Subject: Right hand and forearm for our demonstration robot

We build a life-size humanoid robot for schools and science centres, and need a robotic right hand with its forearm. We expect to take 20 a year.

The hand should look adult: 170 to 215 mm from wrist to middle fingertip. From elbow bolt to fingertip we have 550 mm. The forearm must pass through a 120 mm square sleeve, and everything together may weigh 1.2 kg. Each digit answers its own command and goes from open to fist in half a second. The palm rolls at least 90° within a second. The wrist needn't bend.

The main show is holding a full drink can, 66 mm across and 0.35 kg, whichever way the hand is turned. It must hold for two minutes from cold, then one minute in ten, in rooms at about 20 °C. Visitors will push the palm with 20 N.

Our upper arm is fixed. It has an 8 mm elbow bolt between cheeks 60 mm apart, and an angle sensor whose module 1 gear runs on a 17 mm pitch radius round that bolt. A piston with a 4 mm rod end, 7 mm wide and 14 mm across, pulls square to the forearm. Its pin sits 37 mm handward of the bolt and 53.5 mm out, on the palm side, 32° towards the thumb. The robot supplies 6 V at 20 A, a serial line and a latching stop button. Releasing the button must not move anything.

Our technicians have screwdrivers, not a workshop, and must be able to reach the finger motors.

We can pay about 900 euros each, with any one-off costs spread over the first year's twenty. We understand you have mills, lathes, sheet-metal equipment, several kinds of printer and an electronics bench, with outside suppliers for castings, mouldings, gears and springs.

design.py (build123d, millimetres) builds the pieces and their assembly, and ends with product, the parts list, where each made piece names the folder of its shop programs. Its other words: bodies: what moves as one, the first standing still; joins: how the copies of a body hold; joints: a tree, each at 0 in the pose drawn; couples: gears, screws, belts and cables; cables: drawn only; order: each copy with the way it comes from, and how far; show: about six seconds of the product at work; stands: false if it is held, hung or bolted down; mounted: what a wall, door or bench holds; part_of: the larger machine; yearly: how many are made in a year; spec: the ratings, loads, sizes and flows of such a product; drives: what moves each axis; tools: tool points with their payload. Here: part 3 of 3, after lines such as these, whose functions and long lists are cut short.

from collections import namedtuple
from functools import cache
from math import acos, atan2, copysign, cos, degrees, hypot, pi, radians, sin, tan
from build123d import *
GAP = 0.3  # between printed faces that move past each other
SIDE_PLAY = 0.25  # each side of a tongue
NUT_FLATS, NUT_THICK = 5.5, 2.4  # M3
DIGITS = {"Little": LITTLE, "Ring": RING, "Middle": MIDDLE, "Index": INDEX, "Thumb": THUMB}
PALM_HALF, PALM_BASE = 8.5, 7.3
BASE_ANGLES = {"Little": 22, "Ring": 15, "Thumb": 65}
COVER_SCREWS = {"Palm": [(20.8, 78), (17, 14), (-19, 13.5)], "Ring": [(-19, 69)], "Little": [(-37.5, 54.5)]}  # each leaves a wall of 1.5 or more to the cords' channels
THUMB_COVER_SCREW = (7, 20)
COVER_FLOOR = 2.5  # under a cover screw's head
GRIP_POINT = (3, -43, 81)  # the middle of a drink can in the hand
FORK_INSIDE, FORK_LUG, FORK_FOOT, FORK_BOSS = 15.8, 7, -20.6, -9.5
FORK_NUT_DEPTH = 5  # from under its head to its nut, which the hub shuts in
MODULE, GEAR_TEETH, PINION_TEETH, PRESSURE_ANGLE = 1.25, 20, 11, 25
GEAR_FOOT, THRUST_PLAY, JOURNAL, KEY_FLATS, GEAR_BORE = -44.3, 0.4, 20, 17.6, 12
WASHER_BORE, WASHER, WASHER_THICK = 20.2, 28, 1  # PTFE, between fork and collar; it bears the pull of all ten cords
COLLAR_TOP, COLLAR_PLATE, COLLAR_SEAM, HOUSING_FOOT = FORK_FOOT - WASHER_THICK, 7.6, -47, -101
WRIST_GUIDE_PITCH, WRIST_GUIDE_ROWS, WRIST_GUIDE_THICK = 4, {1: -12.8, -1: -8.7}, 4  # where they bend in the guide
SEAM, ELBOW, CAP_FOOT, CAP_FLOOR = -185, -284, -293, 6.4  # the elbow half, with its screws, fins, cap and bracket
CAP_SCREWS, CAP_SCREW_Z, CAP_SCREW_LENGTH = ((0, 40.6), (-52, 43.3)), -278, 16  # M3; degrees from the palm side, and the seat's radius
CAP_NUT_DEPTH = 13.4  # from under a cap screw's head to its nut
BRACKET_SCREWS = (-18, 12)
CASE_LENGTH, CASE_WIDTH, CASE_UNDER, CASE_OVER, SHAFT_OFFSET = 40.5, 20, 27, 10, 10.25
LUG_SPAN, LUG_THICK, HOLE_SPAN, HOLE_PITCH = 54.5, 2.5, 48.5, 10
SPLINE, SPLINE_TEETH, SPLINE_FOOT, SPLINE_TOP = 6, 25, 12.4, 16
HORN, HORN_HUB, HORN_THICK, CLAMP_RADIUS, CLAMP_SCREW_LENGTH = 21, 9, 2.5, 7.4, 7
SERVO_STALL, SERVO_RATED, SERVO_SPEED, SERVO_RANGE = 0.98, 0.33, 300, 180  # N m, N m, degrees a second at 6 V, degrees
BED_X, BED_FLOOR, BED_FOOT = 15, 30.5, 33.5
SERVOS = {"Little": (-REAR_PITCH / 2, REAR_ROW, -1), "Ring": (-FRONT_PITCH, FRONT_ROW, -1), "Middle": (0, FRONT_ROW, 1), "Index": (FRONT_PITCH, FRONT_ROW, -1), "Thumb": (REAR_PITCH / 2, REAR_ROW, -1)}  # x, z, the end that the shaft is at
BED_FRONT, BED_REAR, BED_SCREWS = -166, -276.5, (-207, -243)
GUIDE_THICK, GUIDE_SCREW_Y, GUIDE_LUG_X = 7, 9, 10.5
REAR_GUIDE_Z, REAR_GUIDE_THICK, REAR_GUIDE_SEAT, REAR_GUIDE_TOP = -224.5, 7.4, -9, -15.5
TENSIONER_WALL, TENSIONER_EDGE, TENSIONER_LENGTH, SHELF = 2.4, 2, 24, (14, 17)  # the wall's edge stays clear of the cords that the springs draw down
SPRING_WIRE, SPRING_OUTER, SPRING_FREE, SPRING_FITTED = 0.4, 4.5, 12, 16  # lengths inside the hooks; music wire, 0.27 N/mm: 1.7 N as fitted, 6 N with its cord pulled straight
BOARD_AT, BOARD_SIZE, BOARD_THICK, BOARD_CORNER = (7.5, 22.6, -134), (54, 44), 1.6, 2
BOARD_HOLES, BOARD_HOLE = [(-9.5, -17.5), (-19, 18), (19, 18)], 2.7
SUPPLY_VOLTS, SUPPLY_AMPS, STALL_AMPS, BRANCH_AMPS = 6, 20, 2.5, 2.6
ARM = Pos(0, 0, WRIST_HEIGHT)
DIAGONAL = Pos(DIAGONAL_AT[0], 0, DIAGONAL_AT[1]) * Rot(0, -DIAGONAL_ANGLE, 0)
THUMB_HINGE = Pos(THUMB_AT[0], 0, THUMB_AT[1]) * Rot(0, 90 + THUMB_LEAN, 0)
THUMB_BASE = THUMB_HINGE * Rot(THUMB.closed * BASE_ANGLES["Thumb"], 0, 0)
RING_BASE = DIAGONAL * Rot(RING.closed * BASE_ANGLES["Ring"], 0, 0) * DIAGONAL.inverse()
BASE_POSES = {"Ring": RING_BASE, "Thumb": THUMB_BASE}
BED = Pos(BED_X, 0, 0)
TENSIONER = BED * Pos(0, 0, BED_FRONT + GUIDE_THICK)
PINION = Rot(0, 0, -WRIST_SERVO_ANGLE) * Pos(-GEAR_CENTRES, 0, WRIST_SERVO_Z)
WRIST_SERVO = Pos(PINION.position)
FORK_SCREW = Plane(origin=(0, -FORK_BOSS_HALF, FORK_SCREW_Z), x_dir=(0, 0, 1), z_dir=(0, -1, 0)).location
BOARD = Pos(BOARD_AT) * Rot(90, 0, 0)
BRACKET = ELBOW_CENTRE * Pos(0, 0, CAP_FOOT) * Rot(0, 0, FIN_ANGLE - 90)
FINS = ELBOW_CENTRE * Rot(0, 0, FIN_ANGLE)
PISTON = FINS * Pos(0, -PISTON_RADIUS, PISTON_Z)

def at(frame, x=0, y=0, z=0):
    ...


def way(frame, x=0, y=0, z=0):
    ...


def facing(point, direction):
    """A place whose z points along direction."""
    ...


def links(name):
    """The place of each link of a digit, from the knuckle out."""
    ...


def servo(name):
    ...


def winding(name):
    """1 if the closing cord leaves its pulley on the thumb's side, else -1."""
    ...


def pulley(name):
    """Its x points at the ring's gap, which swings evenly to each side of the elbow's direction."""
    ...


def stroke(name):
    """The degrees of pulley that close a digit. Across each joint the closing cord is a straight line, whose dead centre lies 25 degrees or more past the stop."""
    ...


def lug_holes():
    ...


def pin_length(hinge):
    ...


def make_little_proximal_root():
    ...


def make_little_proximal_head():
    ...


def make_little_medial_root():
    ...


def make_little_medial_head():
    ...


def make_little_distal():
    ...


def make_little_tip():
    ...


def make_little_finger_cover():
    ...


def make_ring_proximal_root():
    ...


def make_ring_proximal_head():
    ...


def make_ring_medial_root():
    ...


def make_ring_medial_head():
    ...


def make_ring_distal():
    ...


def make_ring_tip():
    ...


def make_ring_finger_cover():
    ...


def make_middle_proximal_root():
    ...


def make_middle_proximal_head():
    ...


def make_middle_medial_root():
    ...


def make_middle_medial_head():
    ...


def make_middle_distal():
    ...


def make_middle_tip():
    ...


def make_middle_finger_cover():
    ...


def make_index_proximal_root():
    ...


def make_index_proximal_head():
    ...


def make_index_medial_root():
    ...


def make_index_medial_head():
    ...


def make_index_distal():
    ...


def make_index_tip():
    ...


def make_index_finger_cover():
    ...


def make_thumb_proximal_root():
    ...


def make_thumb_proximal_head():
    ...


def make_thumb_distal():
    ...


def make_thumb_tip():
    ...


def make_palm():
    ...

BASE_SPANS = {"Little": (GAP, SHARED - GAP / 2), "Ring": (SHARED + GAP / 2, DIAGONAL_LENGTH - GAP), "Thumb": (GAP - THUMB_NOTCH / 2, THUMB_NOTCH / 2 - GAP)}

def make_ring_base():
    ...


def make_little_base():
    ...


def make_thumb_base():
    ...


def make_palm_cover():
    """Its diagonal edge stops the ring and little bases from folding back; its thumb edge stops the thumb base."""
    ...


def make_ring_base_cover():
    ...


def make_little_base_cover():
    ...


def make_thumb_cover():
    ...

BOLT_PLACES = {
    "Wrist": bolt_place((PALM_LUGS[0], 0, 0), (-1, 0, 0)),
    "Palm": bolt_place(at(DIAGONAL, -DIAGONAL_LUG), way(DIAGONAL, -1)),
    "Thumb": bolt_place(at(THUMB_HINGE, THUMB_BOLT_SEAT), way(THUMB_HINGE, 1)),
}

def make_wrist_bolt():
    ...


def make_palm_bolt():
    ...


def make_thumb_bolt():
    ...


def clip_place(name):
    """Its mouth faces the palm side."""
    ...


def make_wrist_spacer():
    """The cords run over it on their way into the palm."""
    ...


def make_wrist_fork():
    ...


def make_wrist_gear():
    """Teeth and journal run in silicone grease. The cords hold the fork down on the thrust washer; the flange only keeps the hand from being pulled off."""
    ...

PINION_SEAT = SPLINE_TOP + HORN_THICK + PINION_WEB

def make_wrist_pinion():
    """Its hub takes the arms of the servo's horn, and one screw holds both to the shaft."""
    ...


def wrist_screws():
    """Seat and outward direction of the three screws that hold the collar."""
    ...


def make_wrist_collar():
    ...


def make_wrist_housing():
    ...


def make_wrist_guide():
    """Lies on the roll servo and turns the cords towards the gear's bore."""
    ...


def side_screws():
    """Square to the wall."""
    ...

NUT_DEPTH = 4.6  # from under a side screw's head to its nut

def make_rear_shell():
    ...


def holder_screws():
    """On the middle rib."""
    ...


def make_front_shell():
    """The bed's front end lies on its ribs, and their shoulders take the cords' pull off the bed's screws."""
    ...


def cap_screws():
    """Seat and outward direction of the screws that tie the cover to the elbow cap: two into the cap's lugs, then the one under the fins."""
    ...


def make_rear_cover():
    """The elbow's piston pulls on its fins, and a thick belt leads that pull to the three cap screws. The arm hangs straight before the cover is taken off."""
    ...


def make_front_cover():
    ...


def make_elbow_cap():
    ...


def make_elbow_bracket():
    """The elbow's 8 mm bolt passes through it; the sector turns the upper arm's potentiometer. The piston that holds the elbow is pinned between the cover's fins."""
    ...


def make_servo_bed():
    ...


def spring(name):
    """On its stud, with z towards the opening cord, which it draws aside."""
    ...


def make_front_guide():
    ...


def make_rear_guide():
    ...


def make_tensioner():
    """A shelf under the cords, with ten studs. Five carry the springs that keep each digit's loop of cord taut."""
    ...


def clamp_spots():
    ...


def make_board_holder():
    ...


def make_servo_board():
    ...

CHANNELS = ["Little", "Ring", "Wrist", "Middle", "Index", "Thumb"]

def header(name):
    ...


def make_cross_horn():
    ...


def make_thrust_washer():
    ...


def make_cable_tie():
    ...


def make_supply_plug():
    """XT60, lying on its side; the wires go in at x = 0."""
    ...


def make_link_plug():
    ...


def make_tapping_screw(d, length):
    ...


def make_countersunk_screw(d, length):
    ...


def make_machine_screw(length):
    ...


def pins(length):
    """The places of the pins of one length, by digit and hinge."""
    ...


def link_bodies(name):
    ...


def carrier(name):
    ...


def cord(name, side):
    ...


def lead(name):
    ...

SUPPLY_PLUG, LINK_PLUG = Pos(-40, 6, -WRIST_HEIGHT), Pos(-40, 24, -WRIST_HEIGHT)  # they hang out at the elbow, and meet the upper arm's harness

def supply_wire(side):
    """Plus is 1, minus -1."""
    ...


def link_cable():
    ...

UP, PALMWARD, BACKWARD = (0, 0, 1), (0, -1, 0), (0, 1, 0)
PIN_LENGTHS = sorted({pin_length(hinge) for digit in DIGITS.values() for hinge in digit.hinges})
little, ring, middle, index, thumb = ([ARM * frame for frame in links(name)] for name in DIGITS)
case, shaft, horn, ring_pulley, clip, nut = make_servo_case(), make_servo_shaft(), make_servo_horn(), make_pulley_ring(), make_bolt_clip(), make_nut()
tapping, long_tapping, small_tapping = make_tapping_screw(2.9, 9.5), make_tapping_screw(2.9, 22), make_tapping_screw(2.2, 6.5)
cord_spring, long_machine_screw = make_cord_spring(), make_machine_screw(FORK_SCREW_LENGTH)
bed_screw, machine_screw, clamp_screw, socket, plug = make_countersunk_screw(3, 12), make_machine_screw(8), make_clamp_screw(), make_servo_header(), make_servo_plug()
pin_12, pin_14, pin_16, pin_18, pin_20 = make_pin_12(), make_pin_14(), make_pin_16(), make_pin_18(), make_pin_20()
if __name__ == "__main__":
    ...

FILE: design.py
    assembly = Compound(children=[
        ARM * BRACKET * make_elbow_bracket(),  # Elbow bracket-1
        ARM * make_elbow_cap(),  # Elbow cap-1
        *[ARM * BRACKET * Pos(0, y, CAP_FLOOR) * make_tapping_screw(2.9, 13) for y in BRACKET_SCREWS],  # Bracket screw
        ARM * make_rear_shell(),  # Rear shell-1
        ARM * make_front_shell(),  # Front shell-1
        ARM * make_rear_cover(),  # Rear cover-1
        ARM * make_front_cover(),  # Front cover-1
        *[ARM * frame * machine_screw for frame in side_screws()],  # Side screw
        *[ARM * frame * Pos(0, 0, -NUT_DEPTH - NUT_THICK) * nut for frame in side_screws()],  # Side nut
        *[ARM * frame * make_machine_screw(CAP_SCREW_LENGTH) for frame in cap_screws()],  # Cap screw
        *[ARM * frame * Pos(0, 0, -CAP_NUT_DEPTH - NUT_THICK) * nut for frame in cap_screws()],  # Cap nut
        ARM * BED * make_servo_bed(),  # Servo bed-1
        *[ARM * BED * facing((0, BED_FLOOR, z), PALMWARD) * bed_screw for z in BED_SCREWS],  # Bed screw
        ARM * BED * Pos(0, 0, BED_FRONT) * make_front_guide(),  # Front guide-1
        ARM * TENSIONER * make_tensioner(),  # Tensioner-1
        ARM * TENSIONER * Pos(0, GUIDE_SCREW_Y, TENSIONER_WALL) * tapping,  # Front guide screw-1
        *[ARM * spring(name) * cord_spring for name in DIGITS],  # Cord spring
        ARM * BED * Pos(0, 0, REAR_GUIDE_Z) * make_rear_guide(),  # Rear guide-1
        ARM * BED * facing((0, REAR_GUIDE_TOP, REAR_GUIDE_Z), PALMWARD) * make_tapping_screw(2.9, 13),  # Rear guide screw-1
        *[ARM * frame * case for frame in [*map(servo, SERVOS), WRIST_SERVO]],  # Servo case
        *[ARM * frame * shaft for frame in [*map(pulley, SERVOS), PINION]],  # Servo shaft
        *[ARM * servo(name) * Pos(x, y, LUG_THICK) * tapping for name in SERVOS for x, y in lug_holes()],  # Servo screw
        *[ARM * pulley(name) * ring_pulley for name in SERVOS],  # Pulley ring
        *[ARM * pulley(name) * horn for name in SERVOS],  # Servo horn
        *[ARM * pulley(name) * Pos(0, 0, SPLINE_TOP + HORN_THICK) * machine_screw for name in SERVOS],  # Horn screw
        *[ARM * pulley(name) * Pos(x, y, SPLINE_TOP + HORN_THICK) * clamp_screw for name in SERVOS for x, y in clamp_spots()],  # Cord screw
        ARM * make_wrist_housing(),  # Wrist housing-1
        *[ARM * WRIST_SERVO * Pos(x, y, LUG_THICK) * clamp_screw for x, y in lug_holes()[:2]],  # Roll servo screw
        ARM * make_wrist_guide(),  # Wrist guide-1
        *[ARM * WRIST_SERVO * Pos(x, y, CASE_OVER + WRIST_GUIDE_THICK) * long_tapping for x, y in lug_holes()[2:]],  # Wrist guide screw
        ARM * PINION * make_cross_horn(),  # Cross horn-1
        ARM * PINION * make_wrist_pinion(),  # Wrist pinion-1
        ARM * PINION * Pos(0, 0, PINION_SEAT) * long_machine_screw,  # Pinion screw-1
        ARM * make_wrist_collar(),  # Wrist collar-1
        ARM * wrist_screws()[0] * make_countersunk_screw(2.5, 8),  # Sunk collar screw-1
        *[ARM * frame * tapping for frame in wrist_screws()[1:]],  # Collar screw
        ARM * make_wrist_gear(),  # Wrist gear-1
        ARM * Pos(0, 0, COLLAR_TOP) * make_thrust_washer(),  # Thrust washer-1
        ARM * make_wrist_fork(),  # Wrist fork-1
        ARM * FORK_SCREW * long_machine_screw,  # Fork screw-1
        ARM * FORK_SCREW * Pos(0, 0, -FORK_NUT_DEPTH - NUT_THICK) * nut,  # Fork nut-1
        ARM * facing((SIDE_PLAY - FORK_INSIDE, 0, 0), (1, 0, 0)) * make_wrist_spacer(),  # Wrist spacer-1
        ARM * BOLT_PLACES["Wrist"] * make_wrist_bolt(),  # Wrist bolt-1
        ARM * BOLT_PLACES["Palm"] * make_palm_bolt(),  # Palm bolt-1
        ARM * BOLT_PLACES["Thumb"] * make_thumb_bolt(),  # Thumb bolt-1
        *[ARM * clip_place(name) * clip for name in BOLT_PLACES],  # Bolt clip
        ARM * make_palm(),  # Palm-1
        ARM * make_little_base(),  # Little base-1
        ARM * RING_BASE * make_ring_base(),  # Ring base-1
        ARM * THUMB_BASE * make_thumb_base(),  # Thumb base-1
        ARM * make_palm_cover(),  # Palm cover-1
        ARM * make_little_base_cover(),  # Little base cover-1
        ARM * RING_BASE * make_ring_base_cover(),  # Ring base cover-1
        ARM * THUMB_BASE * make_thumb_cover(),  # Thumb cover-1
        *[ARM * BASE_POSES.get(name, Pos()) * facing((x, PALM_HALF + COVER_FLOOR, z), BACKWARD) * tapping for name in ("Palm", "Little", "Ring") for x, z in COVER_SCREWS[name]],  # Cover screw
        ARM * THUMB_BASE * facing((THUMB_COVER_SCREW[0], PALM_HALF - GAP + COVER_FLOOR, THUMB_COVER_SCREW[1]), BACKWARD) * tapping,  # Cover screw-6
        little[0] * make_little_proximal_root(),  # Little proximal root-1
        little[0] * make_little_proximal_head(),  # Little proximal head-1
        little[1] * make_little_medial_root(),  # Little medial root-1
        little[1] * make_little_medial_head(),  # Little medial head-1
        little[2] * make_little_distal(),  # Little distal-1
        little[2] * make_little_tip(),  # Little tip-1
        little[0] * make_little_finger_cover(),  # Little finger cover-1
        ring[0] * make_ring_proximal_root(),  # Ring proximal root-1
        ring[0] * make_ring_proximal_head(),  # Ring proximal head-1
        ring[1] * make_ring_medial_root(),  # Ring medial root-1
        ring[1] * make_ring_medial_head(),  # Ring medial head-1
        ring[2] * make_ring_distal(),  # Ring distal-1
        ring[2] * make_ring_tip(),  # Ring tip-1
        ring[0] * make_ring_finger_cover(),  # Ring finger cover-1
        middle[0] * make_middle_proximal_root(),  # Middle proximal root-1
        middle[0] * make_middle_proximal_head(),  # Middle proximal head-1
        middle[1] * make_middle_medial_root(),  # Middle medial root-1
        middle[1] * make_middle_medial_head(),  # Middle medial head-1
        middle[2] * make_middle_distal(),  # Middle distal-1
        middle[2] * make_middle_tip(),  # Middle tip-1
        middle[0] * make_middle_finger_cover(),  # Middle finger cover-1
        index[0] * make_index_proximal_root(),  # Index proximal root-1
        index[0] * make_index_proximal_head(),  # Index proximal head-1
        index[1] * make_index_medial_root(),  # Index medial root-1
        index[1] * make_index_medial_head(),  # Index medial head-1
        index[2] * make_index_distal(),  # Index distal-1
        index[2] * make_index_tip(),  # Index tip-1
        index[0] * make_index_finger_cover(),  # Index finger cover-1
        thumb[0] * make_thumb_proximal_root(),  # Thumb proximal root-1
        thumb[0] * make_thumb_proximal_head(),  # Thumb proximal head-1
        thumb[1] * make_thumb_distal(),  # Thumb distal-1
        thumb[1] * make_thumb_tip(),  # Thumb tip-1
        *[ARM * frame * pin_12 for frame in pins(12).values()],  # Pin 12
        *[ARM * frame * pin_14 for frame in pins(14).values()],  # Pin 14
        *[ARM * frame * pin_16 for frame in pins(16).values()],  # Pin 16
        *[ARM * frame * pin_18 for frame in pins(18).values()],  # Pin 18
        *[ARM * frame * pin_20 for frame in pins(20).values()],  # Pin 20
        ARM * BOARD * make_board_holder(),  # Board holder-1
        *[ARM * frame * tapping for frame in holder_screws()],  # Holder screw
        ARM * BOARD * make_servo_board(),  # Servo board-1
        *[ARM * BOARD * Pos(u, -v, BOARD_THICK) * small_tapping for u, v in BOARD_HOLES],  # Board screw
        *[ARM * header(name) * socket for name in CHANNELS],  # Servo header
        *[ARM * header(name) * plug for name in CHANNELS],  # Servo plug
        ARM * make_cable_tie(),  # Cable tie-1
        ARM * SUPPLY_PLUG * make_supply_plug(),  # Supply plug-1
        ARM * LINK_PLUG * make_link_plug(),  # Link plug-1
    ])


# ---- The product
def copies(name, first, last=None):
    return [f"{name}-{k}" for k in range(first, (last or first) + 1)]


def pin_copy(name, k):
    length = pin_length(DIGITS[name].hinges[k])
    return f"Pin {length}-{list(pins(length)).index((name, k)) + 1}"


def link_pieces(name):
    """The glued pieces of each link of a digit."""
    proximal = ["proximal root", "proximal head", "finger cover"]
    parts = [proximal[:2], ["distal", "tip"]] if name == "Thumb" else [proximal, ["medial root", "medial head"], ["distal", "tip"]]
    return [[f"{name} {part}-1" for part in link] for link in parts]


def pin_forks(name):
    """The segment that each pin is staked in, and the link that it belongs to."""
    parts = link_pieces(name)
    return [(parts[0][0], 0), *[(link[1], k) for k, link in enumerate(parts[:-1])]]


def put(names, direction=None, travel=30):
    step = {"put": [names] if isinstance(names, str) else names}
    return step | {"from": list(Vector(direction).normalized()), "travel": travel} if direction else step


def hinge_joint(name, parent, child, frame, angle, closed):
    return {"name": name, "type": "hinge", "on": parent, "moves": child, "at": list(at(ARM * frame)), "axis": list(way(frame, 1)), "range": [-closed * angle, (1 - closed) * angle]}


def joint_names(name):
    return [f"{name.lower()} {joint}" for joint in (("knuckle", "end joint") if name == "Thumb" else ("knuckle", "middle joint", "end joint"))]


def digit_steps(name):
    """Glue the links, then pin them together from the knuckle out. The tip waits for the cords."""
    steps, frames, bodies = [], links(name), link_bodies(name)
    for parts, frame, body in zip(link_pieces(name)[:-1], frames, bodies):
        steps.append({"group": body, "steps": [put(parts[0]), put(parts[1], way(frame, z=1), 10), *[put(cover, way(frame, y=1), 10) for cover in parts[2:]]]})
    steps.append(put(f"@{bodies[0]}"))
    for k, link in enumerate([*[f"@{body}" for body in bodies[1:-1]], f"{name} distal-1"], 1):
        steps += [put(link, way(frames[k], z=1), 20), put(pin_copy(name, k), way(frames[k], 1), 25)]
    return {"group": f"{name.lower()} digit", "steps": steps}


def mount_digit(name):
    frame = links(name)[0]
    return [digit_steps(name), put(f"@{name.lower()} digit", way(frame, z=1), 20), put(pin_copy(name, 0), way(frame, 1 if name in ("Index", "Thumb") else -1), 25)]


PRINTED = [
    "Elbow bracket", "Elbow cap", "Rear shell", "Front shell", "Rear cover", "Front cover", "Servo bed", "Front guide", "Rear guide", "Tensioner", "Pulley ring", "Board holder",
    "Wrist housing", "Wrist guide", "Wrist pinion", "Wrist collar", "Wrist gear", "Wrist fork", "Wrist spacer", "Wrist bolt", "Palm bolt", "Thumb bolt", "Bolt clip",
    "Palm", "Little base", "Ring base", "Thumb base", "Palm cover", "Little base cover", "Ring base cover", "Thumb cover",
    *[part[:-2] for name in DIGITS for link in link_pieces(name) for part in link],
]
SCREWS = {
    "TAPPING 2.9x9.5": ["Servo screw", "Collar screw", "Cover screw", "Holder screw", "Front guide screw"],
    "TAPPING 2.9x13": ["Bracket screw", "Rear guide screw"], "TAPPING 2.9x22": ["Wrist guide screw"], "TAPPING 2.2x6.5": ["Board screw"],
    "WOOD 3x12": ["Bed screw"], "WOOD 2.5x8": ["Sunk collar screw"], "ISO4032 M3": ["Side nut", "Cap nut", "Fork nut"], "ISO7045 M3x16": ["Cap screw"],
    "ISO7045 M3x8": ["Side screw", "Horn screw"], "ISO7045 M3x10": ["Pinion screw", "Fork screw"],  # those in the servo shafts have a nylon locking patch
}
SERVO = "MG996R standard servo, 6 V, 2.5 A, 10 kg cm"
FLANGED_SCREW = {"bought": "flanged tapping screw 2.2 x 7", "material": "steel C45", "finish": "nickel", "grams": 0.4, "threads": [{"male": True, "d": 2.2, "pitch": -0.8, "from": [0, 0, 0], "to": [0, 0, -CLAMP_SCREW_LENGTH]}]}
IVORY = "#f0ecd8 plastic"

pieces = {name: {"folder": name.lower().replace(" ", "_"), "material": "ABS", "finish": IVORY} for name in [*PRINTED, *[f"Pin {length}" for length in PIN_LENGTHS]]}
for name in ("Wrist gear", "Wrist pinion"):
    pieces[name] |= {"material": "PA12", "finish": "white plastic"}  # the teeth bear the stalled servo, which printed ABS would not
for length in PIN_LENGTHS:
    pieces[f"Pin {length}"]["set"] = True
pieces |= {name: {"bought": size} for size, names in SCREWS.items() for name in names}
pieces |= {
    "Servo case": {"bought": SERVO, "material": "PA6-GF30", "finish": "black plastic", "grams": 53.5},
    "Servo shaft": {"bought": SERVO, "material": "brass C360", "finish": "nickel", "grams": 1.5, "threads": [{"male": False, "d": 3, "pitch": 0.5, "from": [0, 0, SPLINE_TOP], "to": [0, 0, SPLINE_TOP - 7]}]},
    "Servo horn": {"bought": "round servo horn 21, 25 teeth", "material": "PA6", "finish": "black plastic", "grams": 1},
    "Cross horn": {"bought": "cross servo horn, 25 teeth, arms cut to 18 across", "material": "PA6", "finish": "black plastic", "grams": 0.5},
    "Cord spring": {"bought": f"extension spring {SPRING_WIRE} x {SPRING_OUTER} x {SPRING_FREE}, with hooks", "material": "spring steel", "finish": "zinc steel", "grams": 0.2},
    "Thrust washer": {"bought": f"PTFE thrust washer {JOURNAL} x {WASHER} x {WASHER_THICK}", "material": "PTFE", "finish": "white plastic", "grams": 0.65},
    "Cable tie": {"bought": "cable tie 2.5 x 100", "material": "PA6", "finish": "white plastic", "grams": 0.2},
    "Supply plug": {"bought": "XT60 plug, keyed, 30 A", "material": "PA6", "finish": "yellow plastic", "grams": 3.5},
    "Link plug": {"bought": "JST SM plug 1 x 5, keyed, 3 A", "material": "PA6", "finish": "black plastic", "grams": 1},
    "Cord screw": FLANGED_SCREW,
    "Roll servo screw": FLANGED_SCREW,
    "Servo header": {"bought": "pin header 1 x 3, 2.54, 3 A, with friction wall", "material": "PA6", "finish": "white plastic", "grams": 0.3},
    "Servo plug": {"bought": "servo plug 1 x 3, 2.54, 3 A", "material": "PA6", "finish": "black plastic", "grams": 0.4},
    "Servo board": {"folder": "servo_board", "material": "FR4", "finish": "green plastic"},
}

bodies = {
    "forearm": [],
    "roll pinion": ["Servo shaft-6", "Cross horn-1", "Wrist pinion-1", "Pinion screw-1"],
    "hand": ["Wrist gear-1", "Wrist fork-1", "Fork screw-1", "Fork nut-1", "Wrist spacer-1", "Wrist bolt-1", "Palm bolt-1", "Thumb bolt-1", *copies("Bolt clip", 1, 3), "Palm-1", "Palm cover-1", *copies("Cover screw", 1, 3)],
    "little base": ["Little base-1", "Little base cover-1", "Cover screw-4"],
    "ring base": ["Ring base-1", "Ring base cover-1", "Cover screw-5"],
    "thumb base": ["Thumb base-1", "Thumb cover-1", "Cover screw-6"],
}
joins = [
    ["Elbow bracket-1", "Elbow cap-1", "glue"], ["Rear shell-1", "Elbow cap-1", "glue"], ["Front shell-1", "Rear shell-1", "glue"], ["Wrist housing-1", "Front shell-1", "glue"], ["Front cover-1", "Rear cover-1", "glue"],
    ["Front guide-1", "Servo bed-1", "glue"], ["Tensioner-1", "Front guide-1", "glue"], ["Cable tie-1", "Elbow cap-1", "tie"],
    *[[hook, "Tensioner-1", "linked"] for hook in copies("Cord spring", 1, 5)],
    *[[nut, "Rear shell-1", "glue"] for nut in copies("Side nut", 1, 2)], *[[nut, "Elbow cap-1", "glue"] for nut in copies("Cap nut", 1, 2)], ["Cap nut-3", "Rear cover-1", "glue"], ["Fork nut-1", "Wrist fork-1", "glue"],
    *[[f"Bolt clip-{k}", f"{name} bolt-1", "snap"] for k, name in enumerate(BOLT_PLACES, 1)],
    *[[socket, "Servo board-1", "solder"] for socket in copies("Servo header", 1, 6)],
    *[[plug, socket, "press"] for plug, socket in zip(copies("Servo plug", 1, 6), copies("Servo header", 1, 6))],  # sprung contacts that pull off by hand
]
REDUCTION, EFFICIENCY = GEAR_TEETH / PINION_TEETH, 0.9
ROLL_RANGE = round(SERVO_RANGE / REDUCTION)
joints = [
    {"name": "wrist roll", "type": "hinge", "on": "forearm", "moves": "hand", "at": list(at(ARM, z=COLLAR_TOP - COLLAR_PLATE / 2)), "axis": list(UP), "range": [-ROLL_RANGE / 2, ROLL_RANGE / 2]},
    {"name": "roll pinion", "type": "hinge", "on": "forearm", "moves": "roll pinion", "at": list(at(ARM * WRIST_SERVO, z=CASE_OVER)), "axis": list(UP)},
]
couples = [{"follows": "roll pinion", "drive": "wrist roll", "ratio": -REDUCTION, "between": ["Wrist pinion-1", "Wrist gear-1"]}]
# In a rated grip the cords pull the hand down with 125 N. Of the roll's 0.54 N m, the washer then takes 0.15 (friction 0.1 at a radius of 12), the cords' twist and rubbing 0.11, the journal 0.03, and the can and fingers 0.16.
drives = [{"joint": "wrist roll", "by": ["Servo case-6", "Servo shaft-6"], "rated": round(SERVO_RATED * REDUCTION * EFFICIENCY, 2), "peak": round(SERVO_STALL * REDUCTION * EFFICIENCY, 1), "speed": round(SERVO_SPEED / REDUCTION), "brake": False}]
for number, (name, digit) in enumerate(DIGITS.items(), 1):
    drive, chain, parts = f"{name.lower()} pulley", [carrier(name), *link_bodies(name)], link_pieces(name)
    bodies[drive] = [f"{piece}-{number}" for piece in ("Servo shaft", "Pulley ring", "Servo horn", "Horn screw")] + copies("Cord screw", 2 * number - 1, 2 * number)
    bodies |= {body: list(link) for body, link in zip(chain[1:], parts)}
    joins += [[part, link[0], "glue"] for link in parts for part in link[1:]]
    joints.append(hinge_joint(drive, "forearm", drive, Pos(at(servo(name), z=CASE_OVER)) * Rot(0, 0, 90 * winding(name)), stroke(name), digit.closed))
    drives.append({"joint": drive, "by": [f"Servo case-{number}", f"Servo shaft-{number}"], "rated": SERVO_RATED, "peak": SERVO_STALL, "speed": SERVO_SPEED, "brake": False})
    pulled = []
    if name in BASE_ANGLES:
        frame = THUMB_HINGE if name == "Thumb" else DIAGONAL * Pos(sum(BASE_SPANS[name]) / 2, 0, 0)
        pulled.append(hinge_joint(chain[0], "hand", chain[0], frame, BASE_ANGLES[name], digit.closed))
    for k, (joint, frame, (fork, link)) in enumerate(zip(joint_names(name), links(name), pin_forks(name))):
        pulled.append(hinge_joint(joint, chain[k], chain[k + 1], frame, digit.hinges[k].angle, digit.closed))
        bodies[chain[link + 1]].append(pin_copy(name, k))
        joins.append([pin_copy(name, k), fork, "stake"])
    # The digit's stroke and the wrist's roll together ask a loop of cord for up to 2.2 more or 1.9 less; its spring can give 3 or more, and take up 2.8 or more. No loop goes slack, or over 7 N.
    # A cord fixes only the sum of its joints' angles; here they close in step, from flat to fist
    for joint in pulled:
        joints.append(joint)
        couples.append({"follows": joint["name"], "drive": drive, "ratio": (joint["range"][1] - joint["range"][0]) / stroke(name), "cable": True})

DOWN, THUMBWARD, OUTWARD = (0, 0, -1), (1, 0, 0), (-1, 0, 0)
hand_steps = [
    put("Palm-1"), *mount_digit("Middle"), *mount_digit("Index"),
    *[step for name, frame in (("Ring", RING_BASE * DIAGONAL), ("Little", DIAGONAL), ("Thumb", THUMB_BASE)) for step in ({"group": f"{name.lower()} ray", "steps": [put(f"{name} base-1"), *mount_digit(name)]}, put(f"@{name.lower()} ray", way(frame, z=1), 40))],
    put("Palm bolt-1", way(DIAGONAL, -1), 80), put("Thumb bolt-1", way(THUMB_HINGE, 1), 60), put(copies("Bolt clip", 2, 3), BACKWARD, 20),
]
order = [
    put("Rear shell-1"), put("Front shell-1", UP), *[put(f"Side nut-{k}", way(frame, z=-1), 10) for k, frame in enumerate(side_screws(), 1)],
    put("Board holder-1", PALMWARD, 60), put(copies("Holder screw", 1, 2), PALMWARD, 60),
    {"group": "controller", "steps": [put("Servo board-1"), put(copies("Servo header", 1, 6), PALMWARD, 15)]},
    put("@controller", PALMWARD, 60), put(copies("Board screw", 1, 3), PALMWARD, 60),
    {"group": "bed", "steps": [put("Servo bed-1"), put("Front guide-1", UP), put("Tensioner-1", UP), put("Front guide screw-1", UP)]},
    put("@bed", PALMWARD, 70), put(copies("Bed screw", 1, 2), PALMWARD, 60),
    *[put([f"Servo case-{k}", f"Servo shaft-{k}"], PALMWARD, 60) for k in range(1, 6)],
    put(copies("Servo screw", 1, 20), PALMWARD, 40), put("Rear guide-1", PALMWARD), put("Rear guide screw-1", PALMWARD),
    *[
        step for k in range(1, 6) for step in (
            {"group": f"pulley {k}", "steps": [put(f"Servo horn-{k}"), put(f"Pulley ring-{k}", BACKWARD, 10), put(copies("Cord screw", 2 * k - 1, 2 * k), PALMWARD, 15)]},
            put(f"@pulley {k}", PALMWARD), put(f"Horn screw-{k}", PALMWARD),
        )
    ],
    {"group": "elbow", "steps": [put("Elbow cap-1"), *[put(f"Cap nut-{k}", way(frame, z=-1), 10) for k, frame in enumerate(cap_screws()[:2], 1)], put("Elbow bracket-1", DOWN), put(copies("Bracket screw", 1, 2), UP)]},
    put("@elbow", DOWN), put(["Supply plug-1", "Link plug-1"], OUTWARD), put("Cable tie-1") | {"in_place": "tied"},
    put("Wrist housing-1", UP), put(["Servo case-6", "Servo shaft-6"], UP, 50), put(copies("Roll servo screw", 1, 2), UP),
    put("Wrist guide-1", UP), put(copies("Wrist guide screw", 1, 2), UP), put("Cross horn-1", UP), put("Wrist pinion-1", UP), put("Pinion screw-1", UP),
    put(copies("Servo plug", 1, 6), PALMWARD),
    {"group": "hand", "steps": hand_steps},
    {"group": "fork", "steps": [put("Wrist fork-1"), put("Fork nut-1") | {"path": [[0, 8, 0], [0, 0, 30]]}]},
    {"group": "wrist", "steps": [
        put("Wrist collar-1"), put("Wrist gear-1", DOWN, 60), put("Thrust washer-1", UP), put("@fork", UP), put("Fork screw-1", PALMWARD),
        put("@hand", UP, 40), put("Wrist spacer-1", PALMWARD), put("Wrist bolt-1", OUTWARD, 70), put("Bolt clip-1", BACKWARD),
    ]},

    # The cords are threaded now, from the fingers to the pulleys. Once the collar is on they are knotted at the horns, their screws are tightened, and the springs are hooked in
    put("@wrist", UP, 50), put("Sunk collar screw-1", PALMWARD), put("Collar screw-1", BACKWARD), put("Collar screw-2", THUMBWARD),
    *[put(hook) | {"in_place": "opened"} for hook in copies("Cord spring", 1, 5)],
    *[put(f"{name} tip-1", way(links(name)[-1], z=1), 10) for name in DIGITS],
    put("Palm cover-1", BACKWARD), put("Little base cover-1", BACKWARD), put(copies("Cover screw", 1, 4), BACKWARD),
    put("Ring base cover-1", way(RING_BASE, y=1)), put("Cover screw-5", way(RING_BASE, y=1)),
    put("Thumb cover-1", way(THUMB_BASE, y=1)), put("Cover screw-6", way(THUMB_BASE, y=1)),
    {"group": "cover", "steps": [put("Rear cover-1"), put("Cap nut-3", UP, 10), put("Front cover-1", UP)]},
    put("@cover", PALMWARD, 60), *[put(f"Side screw-{k}", way(frame, z=1)) for k, frame in enumerate(side_screws(), 1)],
    *[put(f"Cap screw-{k}", way(frame, z=1)) for k, frame in enumerate(cap_screws(), 1)],
]

product = {
    "name": "InMoov right hand and forearm",
    "yearly": 20,
    "pieces": pieces,
    "bodies": bodies,
    "joins": joins,
    "joints": joints,
    "couples": couples,
    "drives": drives,
    # A full drink can, 66 across, 3.4 N. At rated torque a cord pulls 26.6 N; it bends 110 to 190 degrees up to a knuckle, so 16 to 20 N arrive there (friction 0.15).
    # The can lies at 45 degrees across the palm, along the diagonal hinge, so that the thumb gets behind it. Thumb and ring finger close first, then the middle and the little finger; the index only lies on, with 4 N of cord.
    # So shut in, it is held by bare ABS (friction 0.3) whichever way the hand is turned. Square across the palm the fingers hold a handle of up to 35, but squeeze a can out towards the wrist.
    "tools": [{"on": "Palm-1", "at": list(at(ARM, *GRIP_POINT)), "payload_kg": 0.35}],
    # Servo rail: the robot's supply, 6 V 20 A -> keyed plug -> two wires of 1.5 mm2 -> terminal J1 -> Q1, which blocks a reversed supply -> Q2, which the stop loop switches; 15 A with all six servos stalled.
    # Each servo: rail -> its own 2.6 A resettable fuse (F1 to F6), against a short -> 3 A header (J2 to J7) -> three-core lead -> back through a 25 milliohm shunt. It draws 2.5 A at stall, and holds its own driver and potentiometer.
    # Logic rail: between Q1 and Q2 -> regulator U2, 5 V 20 mA -> U1, which sends each pulse through 1 k, reads the six shunts, and backs a servo off to 0.8 A, its rated torque, after half a second above that.
    # Heat: at 0.8 A a servo makes 4.8 W; its case holds 40 J/K and stands 14 K/W over the air in the forearm, and that 3.2 K/W over the room. U1 reads this air with the thermistor R18, and works out each case's temperature from its shunt.
    # At 50 C, 5 under the servo's limit, it warns over the link and eases that servo to 0.14 A, which five can draw for good in a room of 25 C; at 55 C it cuts the rail. So a rated grip lasts 3 minutes from cold, then 1 minute in 6.
    # Link J8 -> five-core cable -> keyed plug: ground, serial in and out, and the loop through the robot's latching stop button, off the arm. A pressed button or a pulled plug cuts the servo rail.
    # The loop returns through Q3, which is off unless U1 holds it on. U1 senses the servo rail: when that falls it lets Q3 go, stops the pulses and forgets its targets.
    # So releasing the button, plugging in or powering up moves nothing. A reset over the link brings the rail back, and each servo then waits without pulses for a new command.
    # Cords: ten braided lines of 890 N, which carry no current. Each is knotted over its horn and under a tip; the knots are left out
    "cables": [*[cord(name, side) for name in DIGITS for side in (-1, 1)], *map(lead, CHANNELS), supply_wire(1), supply_wire(-1), link_cable()],
    "order": order,
    "show": [
        {"move": {"thumb pulley": 62, "ring pulley": -9}, "seconds": 0.6},
        {"move": {"thumb pulley": -17, "wrist roll": -45}, "seconds": 0.7},
        {"move": {"little pulley": 85, "ring pulley": 76}, "seconds": 0.9},
        {"move": {"middle pulley": 62, "index pulley": 57}, "seconds": 0.8},
        {"move": {"thumb pulley": 15}, "seconds": 0.6},
        {"move": {"wrist roll": 45}, "seconds": 1},
        {"move": {"thumb pulley": 0, "index pulley": 0, "middle pulley": 0}, "seconds": 0.9},
        {"move": {"ring pulley": 0, "little pulley": 0, "wrist roll": 0}, "seconds": 0.9},
    ],
    "stands": False,
    "mounted": ["Elbow bracket-1"],
    "part_of": "humanoid robot",
    "spec": {
        "grams": 1000,
        "volts": SUPPLY_VOLTS,
        "watts": round(SUPPLY_VOLTS * STALL_AMPS * len(CHANNELS)),
        "loads": [{"on": "Rear cover-1", "newtons": 90, "way": list(way(FINS, y=-1)), "at": list(at(ARM * PISTON))}],  # the piston's pull, 37 from the elbow's axis, with the forearm level and the can in the hand
    },
}
